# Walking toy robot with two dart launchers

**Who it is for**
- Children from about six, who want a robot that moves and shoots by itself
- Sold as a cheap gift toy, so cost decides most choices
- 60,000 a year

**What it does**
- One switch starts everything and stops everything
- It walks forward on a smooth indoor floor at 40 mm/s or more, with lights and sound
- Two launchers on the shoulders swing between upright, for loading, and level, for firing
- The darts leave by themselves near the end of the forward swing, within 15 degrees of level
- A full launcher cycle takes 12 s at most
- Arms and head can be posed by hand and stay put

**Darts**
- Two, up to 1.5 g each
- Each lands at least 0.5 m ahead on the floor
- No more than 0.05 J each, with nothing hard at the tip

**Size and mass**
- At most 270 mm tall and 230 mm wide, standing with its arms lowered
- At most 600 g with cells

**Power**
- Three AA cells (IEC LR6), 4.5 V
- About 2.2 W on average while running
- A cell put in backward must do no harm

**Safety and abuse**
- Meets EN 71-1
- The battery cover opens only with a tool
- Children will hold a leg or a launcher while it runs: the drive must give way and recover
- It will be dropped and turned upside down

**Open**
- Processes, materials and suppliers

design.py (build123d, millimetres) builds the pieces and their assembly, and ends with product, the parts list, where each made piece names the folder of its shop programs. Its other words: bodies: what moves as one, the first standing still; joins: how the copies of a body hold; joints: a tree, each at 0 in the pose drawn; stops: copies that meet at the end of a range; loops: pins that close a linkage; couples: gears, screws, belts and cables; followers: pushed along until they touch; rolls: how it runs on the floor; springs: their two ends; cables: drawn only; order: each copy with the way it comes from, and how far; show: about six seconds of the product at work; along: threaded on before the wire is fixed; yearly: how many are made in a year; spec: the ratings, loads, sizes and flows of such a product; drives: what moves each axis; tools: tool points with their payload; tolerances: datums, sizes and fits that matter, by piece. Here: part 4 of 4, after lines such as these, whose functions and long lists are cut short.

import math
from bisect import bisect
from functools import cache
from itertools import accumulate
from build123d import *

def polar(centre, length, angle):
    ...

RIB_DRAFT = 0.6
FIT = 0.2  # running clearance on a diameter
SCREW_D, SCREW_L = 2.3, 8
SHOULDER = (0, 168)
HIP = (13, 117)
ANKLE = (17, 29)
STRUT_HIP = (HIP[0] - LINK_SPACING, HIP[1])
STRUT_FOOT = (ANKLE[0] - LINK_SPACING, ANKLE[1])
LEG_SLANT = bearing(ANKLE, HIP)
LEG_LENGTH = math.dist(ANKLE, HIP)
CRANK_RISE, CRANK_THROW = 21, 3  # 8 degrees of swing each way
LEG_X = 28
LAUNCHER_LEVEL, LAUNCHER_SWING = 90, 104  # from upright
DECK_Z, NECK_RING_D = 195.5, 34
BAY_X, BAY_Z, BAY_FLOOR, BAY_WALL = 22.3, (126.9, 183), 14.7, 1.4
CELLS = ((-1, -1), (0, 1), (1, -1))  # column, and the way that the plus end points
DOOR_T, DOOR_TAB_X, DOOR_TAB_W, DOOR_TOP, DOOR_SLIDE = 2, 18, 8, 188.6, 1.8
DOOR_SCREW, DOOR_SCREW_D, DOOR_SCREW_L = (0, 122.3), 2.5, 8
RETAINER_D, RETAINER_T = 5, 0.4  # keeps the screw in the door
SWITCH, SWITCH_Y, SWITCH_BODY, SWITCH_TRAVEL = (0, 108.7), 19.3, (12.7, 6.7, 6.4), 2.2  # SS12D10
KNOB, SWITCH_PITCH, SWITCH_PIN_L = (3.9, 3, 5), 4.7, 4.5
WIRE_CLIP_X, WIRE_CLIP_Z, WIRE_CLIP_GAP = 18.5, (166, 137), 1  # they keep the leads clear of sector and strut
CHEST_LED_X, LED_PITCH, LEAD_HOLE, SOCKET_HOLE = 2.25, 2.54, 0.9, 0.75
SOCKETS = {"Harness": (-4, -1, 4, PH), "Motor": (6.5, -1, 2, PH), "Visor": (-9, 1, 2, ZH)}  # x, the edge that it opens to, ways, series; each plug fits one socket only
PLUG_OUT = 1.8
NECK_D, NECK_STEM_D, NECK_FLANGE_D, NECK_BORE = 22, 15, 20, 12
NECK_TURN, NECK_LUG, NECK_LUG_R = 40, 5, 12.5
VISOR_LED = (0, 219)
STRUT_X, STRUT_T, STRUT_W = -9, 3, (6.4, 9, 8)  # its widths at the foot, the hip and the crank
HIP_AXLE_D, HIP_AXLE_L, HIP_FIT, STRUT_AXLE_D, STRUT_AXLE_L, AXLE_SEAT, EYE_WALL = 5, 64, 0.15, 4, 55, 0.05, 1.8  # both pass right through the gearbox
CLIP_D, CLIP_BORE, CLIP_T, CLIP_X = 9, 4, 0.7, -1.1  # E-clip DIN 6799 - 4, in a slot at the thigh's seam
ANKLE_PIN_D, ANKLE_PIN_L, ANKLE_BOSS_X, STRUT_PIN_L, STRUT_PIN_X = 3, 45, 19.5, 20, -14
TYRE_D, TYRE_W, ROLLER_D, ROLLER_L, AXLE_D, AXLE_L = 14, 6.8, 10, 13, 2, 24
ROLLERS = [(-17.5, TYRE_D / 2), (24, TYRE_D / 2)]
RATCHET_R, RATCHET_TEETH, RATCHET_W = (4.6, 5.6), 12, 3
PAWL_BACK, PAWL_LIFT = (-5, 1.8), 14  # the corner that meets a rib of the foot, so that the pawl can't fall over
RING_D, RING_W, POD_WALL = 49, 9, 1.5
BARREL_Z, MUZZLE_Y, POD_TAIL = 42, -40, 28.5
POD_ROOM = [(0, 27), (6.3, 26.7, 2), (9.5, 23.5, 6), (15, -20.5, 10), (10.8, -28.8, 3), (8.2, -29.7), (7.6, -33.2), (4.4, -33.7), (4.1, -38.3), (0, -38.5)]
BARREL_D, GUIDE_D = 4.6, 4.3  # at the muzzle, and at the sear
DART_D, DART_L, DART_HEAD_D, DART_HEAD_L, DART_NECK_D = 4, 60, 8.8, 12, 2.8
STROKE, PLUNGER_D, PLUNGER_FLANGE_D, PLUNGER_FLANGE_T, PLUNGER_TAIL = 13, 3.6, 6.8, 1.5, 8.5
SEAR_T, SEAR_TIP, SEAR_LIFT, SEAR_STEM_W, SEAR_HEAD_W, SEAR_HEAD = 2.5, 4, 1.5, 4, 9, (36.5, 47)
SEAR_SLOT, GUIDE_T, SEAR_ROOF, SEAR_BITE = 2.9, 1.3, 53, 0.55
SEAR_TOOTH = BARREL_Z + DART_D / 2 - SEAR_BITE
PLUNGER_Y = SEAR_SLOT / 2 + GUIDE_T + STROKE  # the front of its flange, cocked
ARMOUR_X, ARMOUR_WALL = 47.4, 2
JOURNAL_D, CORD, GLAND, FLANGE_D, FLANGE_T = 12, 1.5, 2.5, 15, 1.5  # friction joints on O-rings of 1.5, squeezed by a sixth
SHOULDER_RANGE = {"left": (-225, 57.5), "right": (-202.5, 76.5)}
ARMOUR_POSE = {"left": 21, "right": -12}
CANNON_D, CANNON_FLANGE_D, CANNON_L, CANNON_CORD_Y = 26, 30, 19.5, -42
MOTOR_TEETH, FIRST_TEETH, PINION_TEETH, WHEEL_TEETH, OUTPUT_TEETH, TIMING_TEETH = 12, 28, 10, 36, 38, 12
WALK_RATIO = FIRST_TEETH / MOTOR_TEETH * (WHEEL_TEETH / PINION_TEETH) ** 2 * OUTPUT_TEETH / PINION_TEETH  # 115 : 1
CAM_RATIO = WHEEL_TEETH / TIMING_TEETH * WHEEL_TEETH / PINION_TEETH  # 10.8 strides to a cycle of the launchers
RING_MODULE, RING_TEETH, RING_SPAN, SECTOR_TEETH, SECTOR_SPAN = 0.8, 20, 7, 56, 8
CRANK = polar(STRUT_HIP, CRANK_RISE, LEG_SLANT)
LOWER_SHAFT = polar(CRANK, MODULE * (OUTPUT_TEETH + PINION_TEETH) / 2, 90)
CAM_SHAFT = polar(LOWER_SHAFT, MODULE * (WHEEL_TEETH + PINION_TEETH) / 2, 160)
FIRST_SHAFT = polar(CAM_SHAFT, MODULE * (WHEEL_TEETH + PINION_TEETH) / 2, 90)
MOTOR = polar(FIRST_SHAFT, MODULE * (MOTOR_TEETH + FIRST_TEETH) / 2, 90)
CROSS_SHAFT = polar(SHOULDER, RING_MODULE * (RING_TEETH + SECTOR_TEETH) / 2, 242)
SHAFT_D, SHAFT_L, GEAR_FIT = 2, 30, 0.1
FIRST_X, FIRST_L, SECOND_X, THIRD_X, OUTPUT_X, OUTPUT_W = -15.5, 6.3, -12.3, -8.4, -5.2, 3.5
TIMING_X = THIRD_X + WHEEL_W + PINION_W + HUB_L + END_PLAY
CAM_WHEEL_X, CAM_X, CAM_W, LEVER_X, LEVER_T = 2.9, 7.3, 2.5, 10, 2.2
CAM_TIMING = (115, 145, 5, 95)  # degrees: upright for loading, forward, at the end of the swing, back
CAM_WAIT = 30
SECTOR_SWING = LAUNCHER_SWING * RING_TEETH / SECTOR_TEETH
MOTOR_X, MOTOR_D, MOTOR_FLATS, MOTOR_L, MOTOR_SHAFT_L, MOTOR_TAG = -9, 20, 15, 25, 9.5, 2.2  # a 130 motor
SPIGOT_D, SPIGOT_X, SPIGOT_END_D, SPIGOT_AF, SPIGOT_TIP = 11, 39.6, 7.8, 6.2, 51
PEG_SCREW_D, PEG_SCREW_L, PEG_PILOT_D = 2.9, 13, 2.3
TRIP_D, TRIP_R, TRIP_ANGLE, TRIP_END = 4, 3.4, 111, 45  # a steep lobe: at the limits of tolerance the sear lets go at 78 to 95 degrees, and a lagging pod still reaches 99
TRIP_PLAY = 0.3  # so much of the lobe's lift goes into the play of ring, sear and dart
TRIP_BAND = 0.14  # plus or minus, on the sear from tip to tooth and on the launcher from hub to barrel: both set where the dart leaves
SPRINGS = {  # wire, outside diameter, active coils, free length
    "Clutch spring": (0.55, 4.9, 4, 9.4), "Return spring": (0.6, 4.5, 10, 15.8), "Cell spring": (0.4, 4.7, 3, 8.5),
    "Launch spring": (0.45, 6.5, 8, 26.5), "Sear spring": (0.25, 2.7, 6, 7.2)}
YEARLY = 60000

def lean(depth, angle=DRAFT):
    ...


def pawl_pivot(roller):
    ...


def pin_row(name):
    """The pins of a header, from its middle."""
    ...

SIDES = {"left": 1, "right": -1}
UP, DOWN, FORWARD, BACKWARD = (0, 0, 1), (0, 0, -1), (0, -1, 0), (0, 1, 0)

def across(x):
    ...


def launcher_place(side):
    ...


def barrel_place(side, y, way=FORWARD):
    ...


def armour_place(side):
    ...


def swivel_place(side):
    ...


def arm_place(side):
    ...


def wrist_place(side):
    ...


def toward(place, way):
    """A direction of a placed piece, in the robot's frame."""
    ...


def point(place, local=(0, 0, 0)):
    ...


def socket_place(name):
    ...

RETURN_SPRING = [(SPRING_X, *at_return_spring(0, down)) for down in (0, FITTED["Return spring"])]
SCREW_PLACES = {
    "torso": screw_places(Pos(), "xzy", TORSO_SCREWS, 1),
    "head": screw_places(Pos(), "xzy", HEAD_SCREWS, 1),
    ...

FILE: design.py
# ---------------------------------------------------------------- product

def made(material, finish, *names, **more):
    return {name: {"folder": name.lower().replace(" ", "_"), "material": material, "finish": finish, **more} for name in names}


def sided(*names):
    return [f"{side.capitalize()} {name}" for side in SIDES for name in names]


def copies(name, *numbers):
    return [f"{name}-{n}" for n in numbers]


def screws(group):
    names, counts = list(SCREW_PLACES), [len(places) for places in SCREW_PLACES.values()]
    first = sum(counts[:names.index(group)]) + 1
    return copies("Screw", *range(first, first + len(SCREW_PLACES[group])))


def put(what, way=None, travel=40, **more):
    return {"put": [what] if isinstance(what, str) else what, **({"from": list(way), "travel": travel} if way else {}), **more}


def group(name, *steps):
    return {"group": name, "steps": list(steps)}


def stretched_on(ring):
    return put(ring, in_place="threaded")  # an O-ring is stretched over its flange


def hinge(name, on, moves, at, axis=(1, 0, 0), **more):
    return {"name": name, "type": "hinge", "on": on, "moves": moves, "at": list(at), "axis": list(axis), **more}


def slide(name, on, moves, at, axis, stroke, **more):
    return {"name": name, "type": "slide", "on": on, "moves": moves, "at": list(at), "axis": list(axis), "range": [0, stroke], **more}


def gears(follows, drive, ratio, follower, driver):
    return {"follows": follows, "drive": drive, "ratio": -ratio, "between": [follower, driver]}


def wire(colour, d, *points):
    """Points are on the frame, unless they name their body."""
    return {"d": d, "finish": f"{colour} plastic", "through": [[p[0], list(p[1])] if isinstance(p[0], str) else ["frame", list(p)] for p in points]}


def plug_pin(name, k, out=0):
    """Where the lead leaves way k + 1 of a plug."""
    return point(socket_place(name), (-pin_row(name)[k], PLUG_OUT + out, SOCKETS[name][3][3] / 2 - 0.3))


def down_the_back(k):
    """The way of the k-th lead through the forks in front of the bay, and round the gearbox's heel."""
    forks = [(WIRE_CLIP_X, BAY_FLOOR - BAY_WALL - 0.6 - k, z + end) for z in WIRE_CLIP_Z for end in (2, -2)]
    return [*forks, (15.4 + k, 12.3, 129), (15 + k, 12.4, 125), (14.8 + k, 14.5, 124.2), (14.6 + k / 3, 19.2 + k, 121.5), (11.3, 19 + k, 115 - k / 2), (10.3, 13, 110.2 - k), (8, 3, 109.6 - k)]


def up_to_board(k):
    """The way of the k-th lead under the gearbox and up its front, to the harness plug."""
    return [(2.5 - 1.5 * k, -9, 109.4), (-1 - 1.3 * k, -18.5, 117), (-4.6 - 1.2 * k, -23.9, 129), (-4.6 - 1.2 * k, -24.8, 136), plug_pin("Harness", k, 2), plug_pin("Harness", k)]


def cranked_to(swing):
    """How far the cranks turn, until the cam has swung the launchers by that angle."""
    return round((CAM_WAIT + CAM_TIMING[1] * math.acos(1 - 2 * swing / LAUNCHER_SWING) / math.pi) * CAM_RATIO)


def letting_go():
    """The launchers' angle at which the lobes have lifted the sears out of the darts' necks."""
    tip, reach = SEAR_TIP + SEAR_T / 2 + SEAR_BITE + TRIP_PLAY, (TRIP_D + SEAR_T) / 2
    return TRIP_ANGLE - math.degrees(math.acos((tip ** 2 + TRIP_R ** 2 - reach ** 2) / (2 * tip * TRIP_R)))


WHITE, BLUE = "#f4f4f6 plastic", "#26208c plastic"
MOTOR_RPM, MOTOR_TORQUE, STAGE_EFFICIENCY = 8000, 0.0009, 0.9
CRANK_TORQUE = MOTOR_TORQUE * WALK_RATIO * STAGE_EFFICIENCY ** 4
CLUTCH_SLIP = (0.045, 0.065)  # with the least friction, and as a rule
MOTOR_130 = f"DC motor 130, 4.5 V 0.35 A {MOTOR_RPM} rpm, with knurled shaft and solder tags"
SLIDE_SWITCH = "slide switch SS12D10, 2 A"
LEG_SWING = math.ceil(math.degrees(math.asin(CRANK_THROW / CRANK_RISE)))
FIRING, SWUNG = cranked_to(letting_go()), cranked_to(LAUNCHER_SWING)
STRIDE = 4 * LEG_LENGTH * (CRANK_THROW - FIT / 2) / CRANK_RISE - math.pi * TYRE_D / RATCHET_TEETH  # for each turn of the cranks, less the play of slots and pawls

pieces = {
    **made("ABS", WHITE, "Torso front", "Torso back", "Battery door", "Head front", "Head back", "Claw front", "Claw back", "Cannon", "Gearbox left", "Gearbox right",
              *sided("leg inner", "leg outer", "foot inner", "foot outer", "launcher inner", "launcher outer", "armour front", "armour back", "arm front", "arm back")),
    **made("ABS", BLUE, "Collar trim", "Chest ring", "Belt badge", "Ear cap"),
    **made("PC", "#0a6080 translucent plastic", "Visor"),
    **made("PC", "#282c48 translucent plastic", "Chest lens"),
    **made("ABS", "black plastic", "Dart shaft"),
    **made("TPE", "#b81c1c plastic", "Dart head"),
    **made("TPE", "grey rubber", "Tyre"),
    **made("acetal (POM)", "white plastic", "Motor pinion", "First gear", "Compound gear", "Output gear", "Clutch hub", "Crank", "Cam wheel", "Cam lever", "Sector", "Ring gear",
              "Strut", "Roller", "Pawl", "Sear", "Plunger", "Shoulder peg"),
    **made("bolt steel 23MnB4", "zinc steel", "Hip axle"),
    **made("stainless steel 304", "stainless steel", "Crank shaft", "Cross shaft"),
    **made("spring steel", "steel", *SPRINGS), **made("spring steel", "nickel", "Cell spring"),
    **made("steel DC01", "nickel", "End contact", "Bridge contact", flexible=True),  # only their barbs give: the cell springs do the pressing
    **made("FR4", "green", "Board"),
    "Screw": {"bought": f"TAPPING {SCREW_D}x{SCREW_L}"},
    "Peg screw": {"bought": f"TAPPING {PEG_SCREW_D}x{PEG_SCREW_L}"},
    "Door screw": {"bought": f"ISO7045 M{DOOR_SCREW_D}x{DOOR_SCREW_L}"},
    "Retaining washer": {"bought": f"retaining washer for M2.5, {RETAINER_D} x {RETAINER_T}", "material": "PA6", "finish": "white plastic", "grams": 0.01},
    "Door nut": {"bought": "ISO4032 M2.5"},
    "E-clip": {"bought": f"DIN6799 {CLIP_BORE}"},
    "Strut axle": {"bought": f"ISO2338 {STRUT_AXLE_D}x{STRUT_AXLE_L}"},
    "Ankle pin": {"bought": f"ISO2338 {ANKLE_PIN_D}x{ANKLE_PIN_L}"},
    "Strut pin": {"bought": f"ISO2338 {ANKLE_PIN_D}x{STRUT_PIN_L}"},
    "Roller axle": {"bought": f"ISO2338 {AXLE_D}x{AXLE_L}"},
    "Gear shaft": {"bought": f"ISO2338 {SHAFT_D}x{SHAFT_L}"},
    "Friction ring": {"bought": f"ORING {JOURNAL_D}x{CORD}"},
    "Neck ring": {"bought": f"ORING {NECK_STEM_D}x{CORD}"},
    "Cannon ring": {"bought": f"ORING {CANNON_D}x{CORD}"},
    "Cell": {"bought": "CELL AA"},
    "Motor": {"bought": MOTOR_130, "material": "steel", "finish": "zinc steel", "grams": 16},
    "Motor shaft": {"bought": MOTOR_130, "material": "steel", "finish": "steel", "grams": 0.8},
    "Motor capacitor": {"bought": "ceramic disc capacitor 100 nF 50 V", "material": "ceramic", "finish": "#c88a3c plastic", "grams": 0.1},
    "Speaker": {"bought": "loudspeaker 27 mm, 8 ohm 0.25 W", "material": "steel", "finish": "zinc steel", "grams": 5},
    "Switch": {"bought": SLIDE_SWITCH, "material": "steel", "finish": "nickel", "grams": 1.3},
    "Switch knob": {"bought": SLIDE_SWITCH, "material": "PA6", "finish": "black plastic", "grams": 0.1},
    "Red lamp": {"bought": "red LED, 3 mm, 20 mA, leads cropped", "material": "epoxy", "finish": "red clear plastic", "grams": 0.1},
    "Blue lamp": {"bought": "blue LED, 3 mm, 20 mA, leads cropped", "material": "epoxy", "finish": "blue clear plastic", "grams": 0.1},
    "Visor lamp": {"bought": "blue LED, 5 mm, 20 mA, leads cropped", "material": "epoxy", "finish": "blue clear plastic", "grams": 0.3},
    **{name: {"bought": article, "material": "PA6", "finish": "white plastic", "grams": grams} for name, article, grams in (
        ("Harness socket", "JST S4B-PH-K header, 2 A, tails cropped", 0.3), ("Harness plug", "JST PHR-4 plug, 2 A", 0.2),
        ("Motor socket", "JST S2B-PH-K header, 2 A, tails cropped", 0.15), ("Motor plug", "JST PHR-2 plug, 2 A", 0.1),
        ("Visor socket", "JST S2B-ZR-SM4A-TF header, 1 A", 0.1), ("Visor plug", "JST ZHR-2 plug, 1 A", 0.05))}}

# The output gear's dog slips at 65 mN m (45 to 110 as friction varies; the motor stalls at 385), and each ring gear's fork at 40; they count as fast to crank and launcher
bodies = {
    "frame": ["Torso front-1", "Torso back-1", "Gearbox left-1", "Gearbox right-1"],
    "rotor": ["Motor shaft-1", "Motor pinion-1"], "first gear": ["First gear-1"], "second gear": ["Compound gear-1"], "third gear": ["Compound gear-2"],
    "crank": ["Crank shaft-1", "Crank-1", "Crank-2", "Clutch hub-1", "Output gear-1", "Clutch spring-1"],
    "timing gear": ["Compound gear-3"], "cam": ["Cam wheel-1"], "rocker": ["Cross shaft-1", "Cam lever-1", "Sector-1", "Sector-2"],
    "head": ["Head front-1", "Head back-1", "Visor-1", "Visor lamp-1", "Ear cap-1", "Ear cap-2", *screws("head")],
    "knob": ["Switch knob-1"], "claw": ["Claw front-1", "Claw back-1"], "cannon": ["Cannon-1"]}
SPRUNG_CONTACTS = ("Bridge contact-2", "Bridge contact-1", "End contact-2")
joins = [
    *([trim, "Torso front-1", "glue"] for trim in ("Collar trim-1", "Chest ring-1", "Belt badge-1")),
    ["Visor-1", "Head front-1", "glue"], ["Visor lamp-1", "Head back-1", "glue"], ["Claw front-1", "Claw back-1", "glue"], ["Speaker-1", "Torso back-1", "glue"],
    *([f"Cell spring-{n}", plate, "solder"] for n, plate in enumerate(SPRUNG_CONTACTS, 1)),
    ["Motor pinion-1", "Motor shaft-1", "press"],
    ["Motor capacitor-1", "Motor-1", "solder"],
    *([hub, "Crank shaft-1", "press"] for hub in ("Crank-1", "Crank-2")),
    *([hub, "Cross shaft-1", "press"] for hub in ("Sector-1", "Sector-2", "Cam lever-1")),
    *([part, "Board-1", "solder"] for part in ("Red lamp-1", "Blue lamp-1", *(f"{name} socket-1" for name in SOCKETS))),
    *([f"{name} plug-1", f"{name} socket-1", "press"] for name in SOCKETS)]  # the plugs hold by their detents and contacts
joints = [
    hinge("crank", "frame", "crank", (0, *CRANK)),
    *(hinge(name, "frame", name, (x, *centre)) for name, x, centre in (
        ("third gear", THIRD_X, LOWER_SHAFT), ("second gear", SECOND_X, CAM_SHAFT), ("first gear", FIRST_X, FIRST_SHAFT), ("rotor", MOTOR_X, MOTOR),
        ("timing gear", TIMING_X, LOWER_SHAFT), ("cam", CAM_X, CAM_SHAFT))),
    hinge("rocker", "frame", "rocker", (0, *CROSS_SHAFT), range=[-SECTOR_SWING, 0]),
    hinge("neck", "frame", "head", (0, 0, DECK_Z), UP, range=[-NECK_TURN, NECK_TURN], holds_by=["Neck ring-1", "Head front-1"]),
    slide("switch", "frame", "knob", (SWITCH[0], SWITCH_Y, SWITCH[1]), across(-1), SWITCH_TRAVEL)]
stops = [{"joint": "neck", "at": way * NECK_TURN, "between": ["Head front-1", "Torso front-1"]} for way in (-1, 1)]
couples = [
    gears("third gear", "crank", OUTPUT_TEETH / PINION_TEETH, "Compound gear-2", "Output gear-1"),
    gears("second gear", "third gear", WHEEL_TEETH / PINION_TEETH, "Compound gear-1", "Compound gear-2"),
    gears("first gear", "second gear", WHEEL_TEETH / PINION_TEETH, "First gear-1", "Compound gear-1"),
    gears("rotor", "first gear", FIRST_TEETH / MOTOR_TEETH, "Motor pinion-1", "First gear-1"),
    gears("timing gear", "crank", TIMING_TEETH / WHEEL_TEETH, "Compound gear-3", "Clutch hub-1"),
    gears("cam", "timing gear", PINION_TEETH / WHEEL_TEETH, "Cam wheel-1", "Compound gear-3")]
followers = [{"joint": "rocker", "between": ["Cam lever-1", "Cam wheel-1"], "toward": 1}]
springs = [{"copy": "Return spring-1", "from": ["rocker", list(RETURN_SPRING[0])], "to": ["frame", list(RETURN_SPRING[1])]}]
loops, wheels, limb_steps, launcher_steps, arm_steps = [], [], {}, [], []

for n, (side, s) in enumerate(SIDES.items(), 1):
    own = lambda name: f"{side.capitalize()} {name}-1"
    leg, strut_body, foot, launcher, armour, arm = (f"{side} {name}" for name in ("leg", "strut", "foot", "launcher", "armour", "arm"))
    case, outside, inside, pair = f"Gearbox {side}-1", across(s), across(-s), (2 * n - 1, 2 * n)

    # Leg and strut are a parallelogram; the crank's pin runs in the strut's slot
    bodies |= {leg: [own("leg inner"), own("leg outer"), *screws(leg)], strut_body: [f"Strut-{n}"],
               foot: [own("foot inner"), own("foot outer"), f"Ankle pin-{n}", f"Strut pin-{n}", *copies("Roller axle", *pair), *screws(foot)]}
    swing, strut_x = [-LEG_SWING, LEG_SWING], s * (LEG_X + STRUT_X + STRUT_T / 2)
    joints += [hinge(f"{side} hip", "frame", leg, (s * LEG_X, *HIP), range=swing), hinge(strut_body, "frame", strut_body, (strut_x, *STRUT_HIP), range=swing),
               hinge(f"{side} ankle", leg, foot, (s * LEG_X, *ANKLE), range=swing)]
    loops += [{"between": [strut_body, foot], "at": [strut_x, *STRUT_FOOT], "axis": [1, 0, 0]},
              {"between": [strut_body, "crank"], "type": "slot", "at": [strut_x, *polar(CRANK, s * CRANK_THROW, LEG_SLANT)], "axis": [1, 0, 0], "along": [0, *polar((0, 0), 1, LEG_SLANT)]}]
    for k, end, centre in zip(pair, ("toe", "heel"), ROLLERS):
        roller_body, pawl_body = f"{side} {end} roller", f"{side} {end} pawl"
        bodies |= {roller_body: [f"Roller-{k}", f"Tyre-{k}"], pawl_body: [f"Pawl-{k}"]}
        joins += [[f"Tyre-{k}", f"Roller-{k}", "press"]]
        joints += [hinge(roller_body, foot, roller_body, (s * LEG_X, *centre)), hinge(pawl_body, foot, pawl_body, (s * LEG_X, *pawl_pivot(centre)), range=[-PAWL_LIFT, 1])]
        stops += [{"joint": pawl_body, "at": -PAWL_LIFT, "between": [f"Pawl-{k}", own("foot outer" if s > 0 else "foot inner")]}]
        followers += [{"joint": pawl_body, "between": [f"Pawl-{k}", f"Roller-{k}"], "toward": 1}]
        wheels += [[roller_body, f"Tyre-{k}"]]
    limb_steps[side] = [
        group(foot, put(own("foot outer")), put(copies("Roller axle", *pair), inside, 30), put(f"Strut pin-{n}", inside, 30),
              *(step for k in pair for step in (group(f"roller {k}", put(f"Roller-{k}"), put(f"Tyre-{k}", across(-1), 15)), put(f"@roller {k}", inside, 30))),
              put(copies("Pawl", *pair), inside, 30), put(f"Strut-{n}", inside, 20), put(own("foot inner"), inside), put(screws(foot), inside),
              put(f"Ankle pin-{n}", outside, 50)),
        group(leg, put(f"@{foot}"), put(own("leg outer"), outside), put(own("leg inner"), inside, 50), put(screws(leg), inside)),
        put(f"@{leg}", outside), put(f"E-clip-{n}", UP, 15)]

    # The sector swings the launcher; near level the spigot's lobe lifts the sear, and the plunger throws the dart
    sear_body, plunger_body, dart = (f"{side} {name}" for name in ("sear", "plunger", "dart"))
    place = launcher_place(side)
    bodies |= {launcher: [own("launcher inner"), own("launcher outer"), f"Ring gear-{n}", f"Launch spring-{n}", f"Sear spring-{n}", *screws(launcher)],
               sear_body: [f"Sear-{n}"], plunger_body: [f"Plunger-{n}"], dart: [f"Dart shaft-{n}", f"Dart head-{n}"]}
    joins += [[f"Dart head-{n}", f"Dart shaft-{n}", "overmould"]]
    joints += [hinge(launcher, "frame", launcher, point(place), range=[0, LAUNCHER_SWING]),
               slide(sear_body, launcher, sear_body, point(place, (0, 0, SEAR_HEAD[0])), BACKWARD, SEAR_LIFT),
               slide(plunger_body, launcher, plunger_body, point(place, (0, PLUNGER_Y, BARREL_Z)), UP, STROKE),
               slide(dart, launcher, dart, point(place, (0, -20, BARREL_Z)), UP, 3 * DART_L, comes_out=True, after={"crank": SWUNG}, holds_by=[f"Sear-{n}", f"Dart shaft-{n}"])]
    stops += [{"joint": launcher, "at": at, "between": [own("launcher inner"), shell]} for at, shell in ((0, "Torso back-1"), (LAUNCHER_SWING, "Torso front-1"))]
    couples += [gears(launcher, "rocker", SECTOR_TEETH / RING_TEETH, f"Ring gear-{n}", f"Sector-{n}")]
    followers += [{"joint": sear_body, "between": [f"Sear-{n}", case], "toward": -1}, {"joint": plunger_body, "between": [f"Plunger-{n}", f"Dart shaft-{n}"], "toward": 1}]
    springs += [
        {"copy": f"Sear spring-{n}", "from": [sear_body, point(place, (0, 0, SEAR_HEAD[1]))], "to": [launcher, point(place, (0, 0, SEAR_ROOF))]},
        {"copy": f"Launch spring-{n}", "from": [plunger_body, point(place, (0, PLUNGER_Y + PLUNGER_FLANGE_T, BARREL_Z))], "to": [launcher, point(place, (0, POD_ROOM[1][1], BARREL_Z))]}]
    launcher_steps += [
        group(f"{side} plunger", put(f"Plunger-{n}"), put(f"Launch spring-{n}", DOWN, 15)),
        group(f"{side} sear", put(f"Sear-{n}"), put(f"Sear spring-{n}", BACKWARD, 10)),
        group(f"{side} dart", put(f"Dart shaft-{n}"), put(f"Dart head-{n}", UP, 15)),  # the head is moulded on
        group(launcher, put(own("launcher inner")), put(f"@{side} sear", outside, 20), put(f"@{side} plunger", outside, 20), put(own("launcher outer"), outside), put(screws(launcher), inside)),
        put(f"@{launcher}", outside), put(f"@{side} dart", UP, 70, aside={f"Sear-{n}": [0, SEAR_LIFT, 0]})]

    # Shoulder, upper arm and wrist are set by hand, and each stays on a squeezed O-ring
    hand, hand_piece, wrist_ring = ("claw", "Claw front-1", "Friction ring-5") if side == "left" else ("cannon", "Cannon-1", "Cannon ring-1")
    bodies |= {armour: [own("armour front"), own("armour back"), f"Friction ring-{n + 2}", *screws(armour)], arm: [own("arm front"), own("arm back"), wrist_ring, *screws(arm)]}
    # The pod ends the shoulder's swing; when it lies level, both ends lie a quarter turn further on
    stops += [{"joint": f"{side} shoulder", "at": end, "between": [own(half), own("launcher outer")]} for end, half in zip(SHOULDER_RANGE[side], ("arm front", "arm back"))]
    joints += [hinge(f"{side} shoulder", "frame", armour, (s * ARMOUR_X, *SHOULDER), range=list(SHOULDER_RANGE[side]), holds_by=[f"Friction ring-{n}", own("armour front")]),
               hinge(f"{side} swivel", armour, arm, point(swivel_place(side)), toward(swivel_place(side), across(1)), holds_by=[f"Friction ring-{n + 2}", own("arm front")]),
               hinge(f"{side} wrist", arm, hand, point(wrist_place(side)), toward(wrist_place(side), BACKWARD), holds_by=[wrist_ring, hand_piece])]
    arm_front_way, arm_back_way = toward(arm_place(side), UP), toward(arm_place(side), DOWN)
    armour_front_way, armour_back_way = toward(armour_place(side), FORWARD), toward(armour_place(side), BACKWARD)
    arm_steps += [
        group(hand, *([put("Claw back-1"), put("Claw front-1", arm_front_way, 20)] if hand == "claw" else [put(hand_piece)]), stretched_on(wrist_ring)),
        group(arm, put(own("arm back")), put(f"@{hand}", arm_front_way), put(own("arm front"), arm_front_way, 50), put(screws(arm), arm_back_way), stretched_on(f"Friction ring-{n + 2}")),
        group(f"{side} peg", put(f"Shoulder peg-{n}"), put(f"Friction ring-{n}", inside, 10)),
        put(f"@{side} peg", outside, 15), put(f"Peg screw-{n}", outside, 20),
        put(own("armour back"), DOWN, 40, turn={"at": [s * ARMOUR_X, *SHOULDER], "axis": [1, 0, 0], "angle": -90 - ARMOUR_POSE[side]}),  # from below, and then round the peg
        put(f"@{arm}", armour_front_way, 60), put(own("armour front"), armour_front_way, 60), put(screws(armour), armour_back_way, 60)]

tolerances = {
    "Sear": {"datums": [[0, SEAR_T / 2, SEAR_HEAD[0] / 2], [0, 0, SEAR_TIP]], "features": [{"at": [0, SEAR_T / 4, SEAR_TOOTH], "place": TRIP_BAND}]},
    **{f"{side.capitalize()} launcher {half}": {"features": [  # hub and barrel share the band
        {"at": at, "position": round(math.sqrt(2) * TRIP_BAND, 2)} for at in ([way * depth, 0, -round(bore / 2, 2)], [way * GUIDE_D / 2, (SEAR_SLOT + GUIDE_T) / 2, BARREL_Z])]}
       for side, s in SIDES.items() for half, way, depth, bore in (
           ("inner", -s, RING_W, SPIGOT_D + FIT + 2 * lean(RING_W / 2 + POD_WALL, RIB_DRAFT)), ("outer", s, (RING_W - POD_WALL) / 2, SPIGOT_END_D + FIT))}}

RIGHT, LEFT = across(-1), across(1)
order = [
    group("motor", put(["Motor-1", "Motor shaft-1"]), put("Motor pinion-1", RIGHT, 12), put("Motor capacitor-1", UP, 10)),
    # Both hexagon shafts stand in the left half on their own journals, before anything else goes on them
    group("crank shaft", put("Crank-1"), put("Crank shaft-1", RIGHT, 15)),
    group("cross shaft", put("Sector-1"), put("Cross shaft-1", RIGHT, 15)),
    put("Gearbox left-1"), put("@crank shaft", LEFT, 45), put("@cross shaft", LEFT, 45), put(copies("Gear shaft", 1, 2, 3), RIGHT), put("@motor", RIGHT, 50),
    *(put(name, RIGHT) for name in ("Cam lever-1", "Cam wheel-1", "Return spring-1", "Compound gear-3", "Clutch hub-1", "Output gear-1", "Clutch spring-1",
                                    "Compound gear-2", "Compound gear-1", "First gear-1")),
    put("Gearbox right-1", RIGHT), put(screws("gearbox"), RIGHT), put("Crank-2", RIGHT, 45), put("Sector-2", RIGHT, 45),
    put("Ring gear-1", LEFT), put("Ring gear-2", RIGHT),  # dot to dot with the sectors
    put(["Hip axle-1", "Strut axle-1"], LEFT, 70), *limb_steps["left"], *limb_steps["right"],
    *(group(plate, put(plate), put(f"Cell spring-{n}", (0, 0, CELLS[n - 1][1]), 10)) for n, plate in enumerate(SPRUNG_CONTACTS, 1)),
    group("back", put("Torso back-1"), *(put(plate, BACKWARD, 25) for plate in ("End contact-1", *(f"@{plate}" for plate in SPRUNG_CONTACTS))),
          put(["Speaker-1", "Door nut-1"], FORWARD), put(["Switch-1", "Switch knob-1"], FORWARD)),
    put("@back", BACKWARD, 70),
    group("skull", put("Head back-1"), put("Visor lamp-1", FORWARD, 15)),
    group("head", put("Head front-1"), put("Visor-1", BACKWARD), put(copies("Ear cap", 1, 2), BACKWARD, 20), put("@skull", BACKWARD), put(screws("head"), BACKWARD), stretched_on("Neck ring-1")),
    put("@head", FORWARD, 50),
    # The robot lies on its back with the chest off, and all three leads are plugged in from the open front
    group("board", put("Board-1"), put(["Red lamp-1", "Blue lamp-1"], FORWARD, 10), put([f"{name} socket-1" for name in SOCKETS], BACKWARD, 10)),
    put("@board", FORWARD, 20), *(put(f"{name} plug-1", path=[[0, 0, 5.2 * edge], [0, -15, 0]]) for name, (x, edge, *_) in SOCKETS.items()),
    group("chest", put("Torso front-1"), *(put(name, FORWARD, 20) for name in ("Chest lens-1", "Chest ring-1", "Collar trim-1", "Belt badge-1"))),
    put("@chest", FORWARD, 70), put(screws("torso"), BACKWARD),
    put(copies("Cell", 1, 2, 3), BACKWARD, 30), put("Retaining washer-1", BACKWARD, 10), put("Battery door-1", path=[[0, 0, -DOOR_SLIDE], [0, 20, 0]]), put("Door screw-1", BACKWARD, 15),
    *launcher_steps, *arm_steps]

product = {
    "name": "Walking toy robot with dart launchers",
    "yearly": YEARLY,
    "pieces": pieces, "bodies": bodies, "joins": joins, "joints": joints, "stops": stops, "loops": loops, "couples": couples, "followers": followers, "springs": springs,
    "rolls": {"along": list(FORWARD), "wheels": wheels},
    "tools": [{"on": f"{side.capitalize()} launcher outer-1", "at": list(point(barrel_place(side, MUZZLE_Y))), "payload_kg": 0.0015} for side in SIDES],  # a dart each
    # The motor gives 0.9 mN m at 8000 rpm; 115 : 1 and four stages of 0.9 leave 68 mN m at 70 rpm. The clutch slips at about 65, and passes at least 45.
    "drives": [{"joint": "crank", "by": ["Motor-1", "Motor shaft-1"], "rated": min(round(CRANK_TORQUE, 3), CLUTCH_SLIP[0]), "peak": CLUTCH_SLIP[1], "speed": round(6 * MOTOR_RPM / WALK_RATIO)}],
    # One rail: 4.5 V from three AA cells, 0.5 A running and 1.5 A with the motor stalled, by 26 AWG through the switch to the harness plug and the board's resettable fuse (1 A, open at 1.8 A).
    # The motor (0.35 A, 1.4 A stalled) hangs on that rail by the motor plug and a resettable fuse of its own (0.5 A, open at 1 A), so the switch stops everything.
    # The sound chip drives the speaker (8 ohm, 0.22 W at most, by a transistor, 18 ohm and two more ways of the harness plug), the two chest lamps on the board (12 mA each)
    # and the visor's lamp (13 mA, by the visor plug and 30 AWG through the neck). There are no brakes, encoders or sensors.
    "cables": [
        wire("red", 1, (-17.2, 11, 126.9), (-15.6, 13.4, 124.4), (-14.8, 19.3, 121), (-11.3, 19, 114.5), (-10.3, 14, 109.8), (-8.2, 10.2, 108.8), (-SWITCH_PITCH - 0.4, 9.3, SWITCH[1])),
        wire("red", 1, (0, SWITCH_Y - SWITCH_BODY[2] - SWITCH_PIN_L, SWITCH[1]), (-1, 2, 109.2), *up_to_board(3)),
        wire("black", 1, (18.3, 10.2, 182.6), (18.5, 9.8, 179.5), (18.5, 12.4, 174), *down_the_back(0), *up_to_board(0)),
        *(wire("yellow", 0.8, (9.4 - k, 9.9, 179 - 3 * k), (13.5, 9.2, 176 - 2.5 * k), (17, 12.2 - k, 172.3 - k), *down_the_back(k), *up_to_board(k)) for k in (1, 2)),
        *(wire(colour, 1, (13.3, MOTOR[0] + (1 - 2 * k) * MOTOR_TAG, 186.1), (12 + 1.2 * k, -16.5, 187.6), (12 + 1.2 * k, -21.8, 185.4), (12 + 1.2 * k, -24.3, 179),
               (11.4 + 1.2 * k, -24.3, 150), (11.4 + 1.2 * k, -24.6, 141.5 - k), (9.2 - k / 2, -25.4, 138.8 - 1.6 * k), plug_pin("Motor", k, 2), plug_pin("Motor", k))
          for k, colour in enumerate(("black", "red"))),
        *(wire(colour, 0.8, plug_pin("Visor", k > 0), plug_pin("Visor", k > 0, 2), (k - 8, -21.5, 185.4), (k - 4, -12, 188), (1.5 * k, -2.5, 189.8), ("head", (2.5 * k, -1.5, 196.5)),
               ("head", (4.6 * k, -1.5, 204)), ("head", (1.6 * k, 2, 210.5)), ("head", (k, 4.2, 214)), ("head", (k * LED_PITCH / 2, 4.3, VISOR_LED[1] - 0.25)))
          for k, colour in ((-1, "blue"), (1, "white")))],
    "order": order, "tolerances": tolerances,
    "show": [
        {"move": {"switch": SWITCH_TRAVEL}, "light": True, "seconds": 0.3},
        {"move": {"crank": FIRING, "roll": round(STRIDE * FIRING / 360), "neck": 20}, "seconds": 3.6, "steady": True},
        {"move": {"crank": SWUNG, "roll": round(STRIDE * SWUNG / 360), "left dart": 3 * DART_L, "right dart": 3 * DART_L}, "seconds": 0.9, "steady": True},
        {"move": {"left shoulder": -80, "right shoulder": -50, "left swivel": -20, "right swivel": 20, "left wrist": 90, "right wrist": 180, "neck": -20}, "seconds": 1.2}],
    "spec": {"size": [None, None, 240], "grams": 460, "volts": 4.5, "watts": 2.2}}
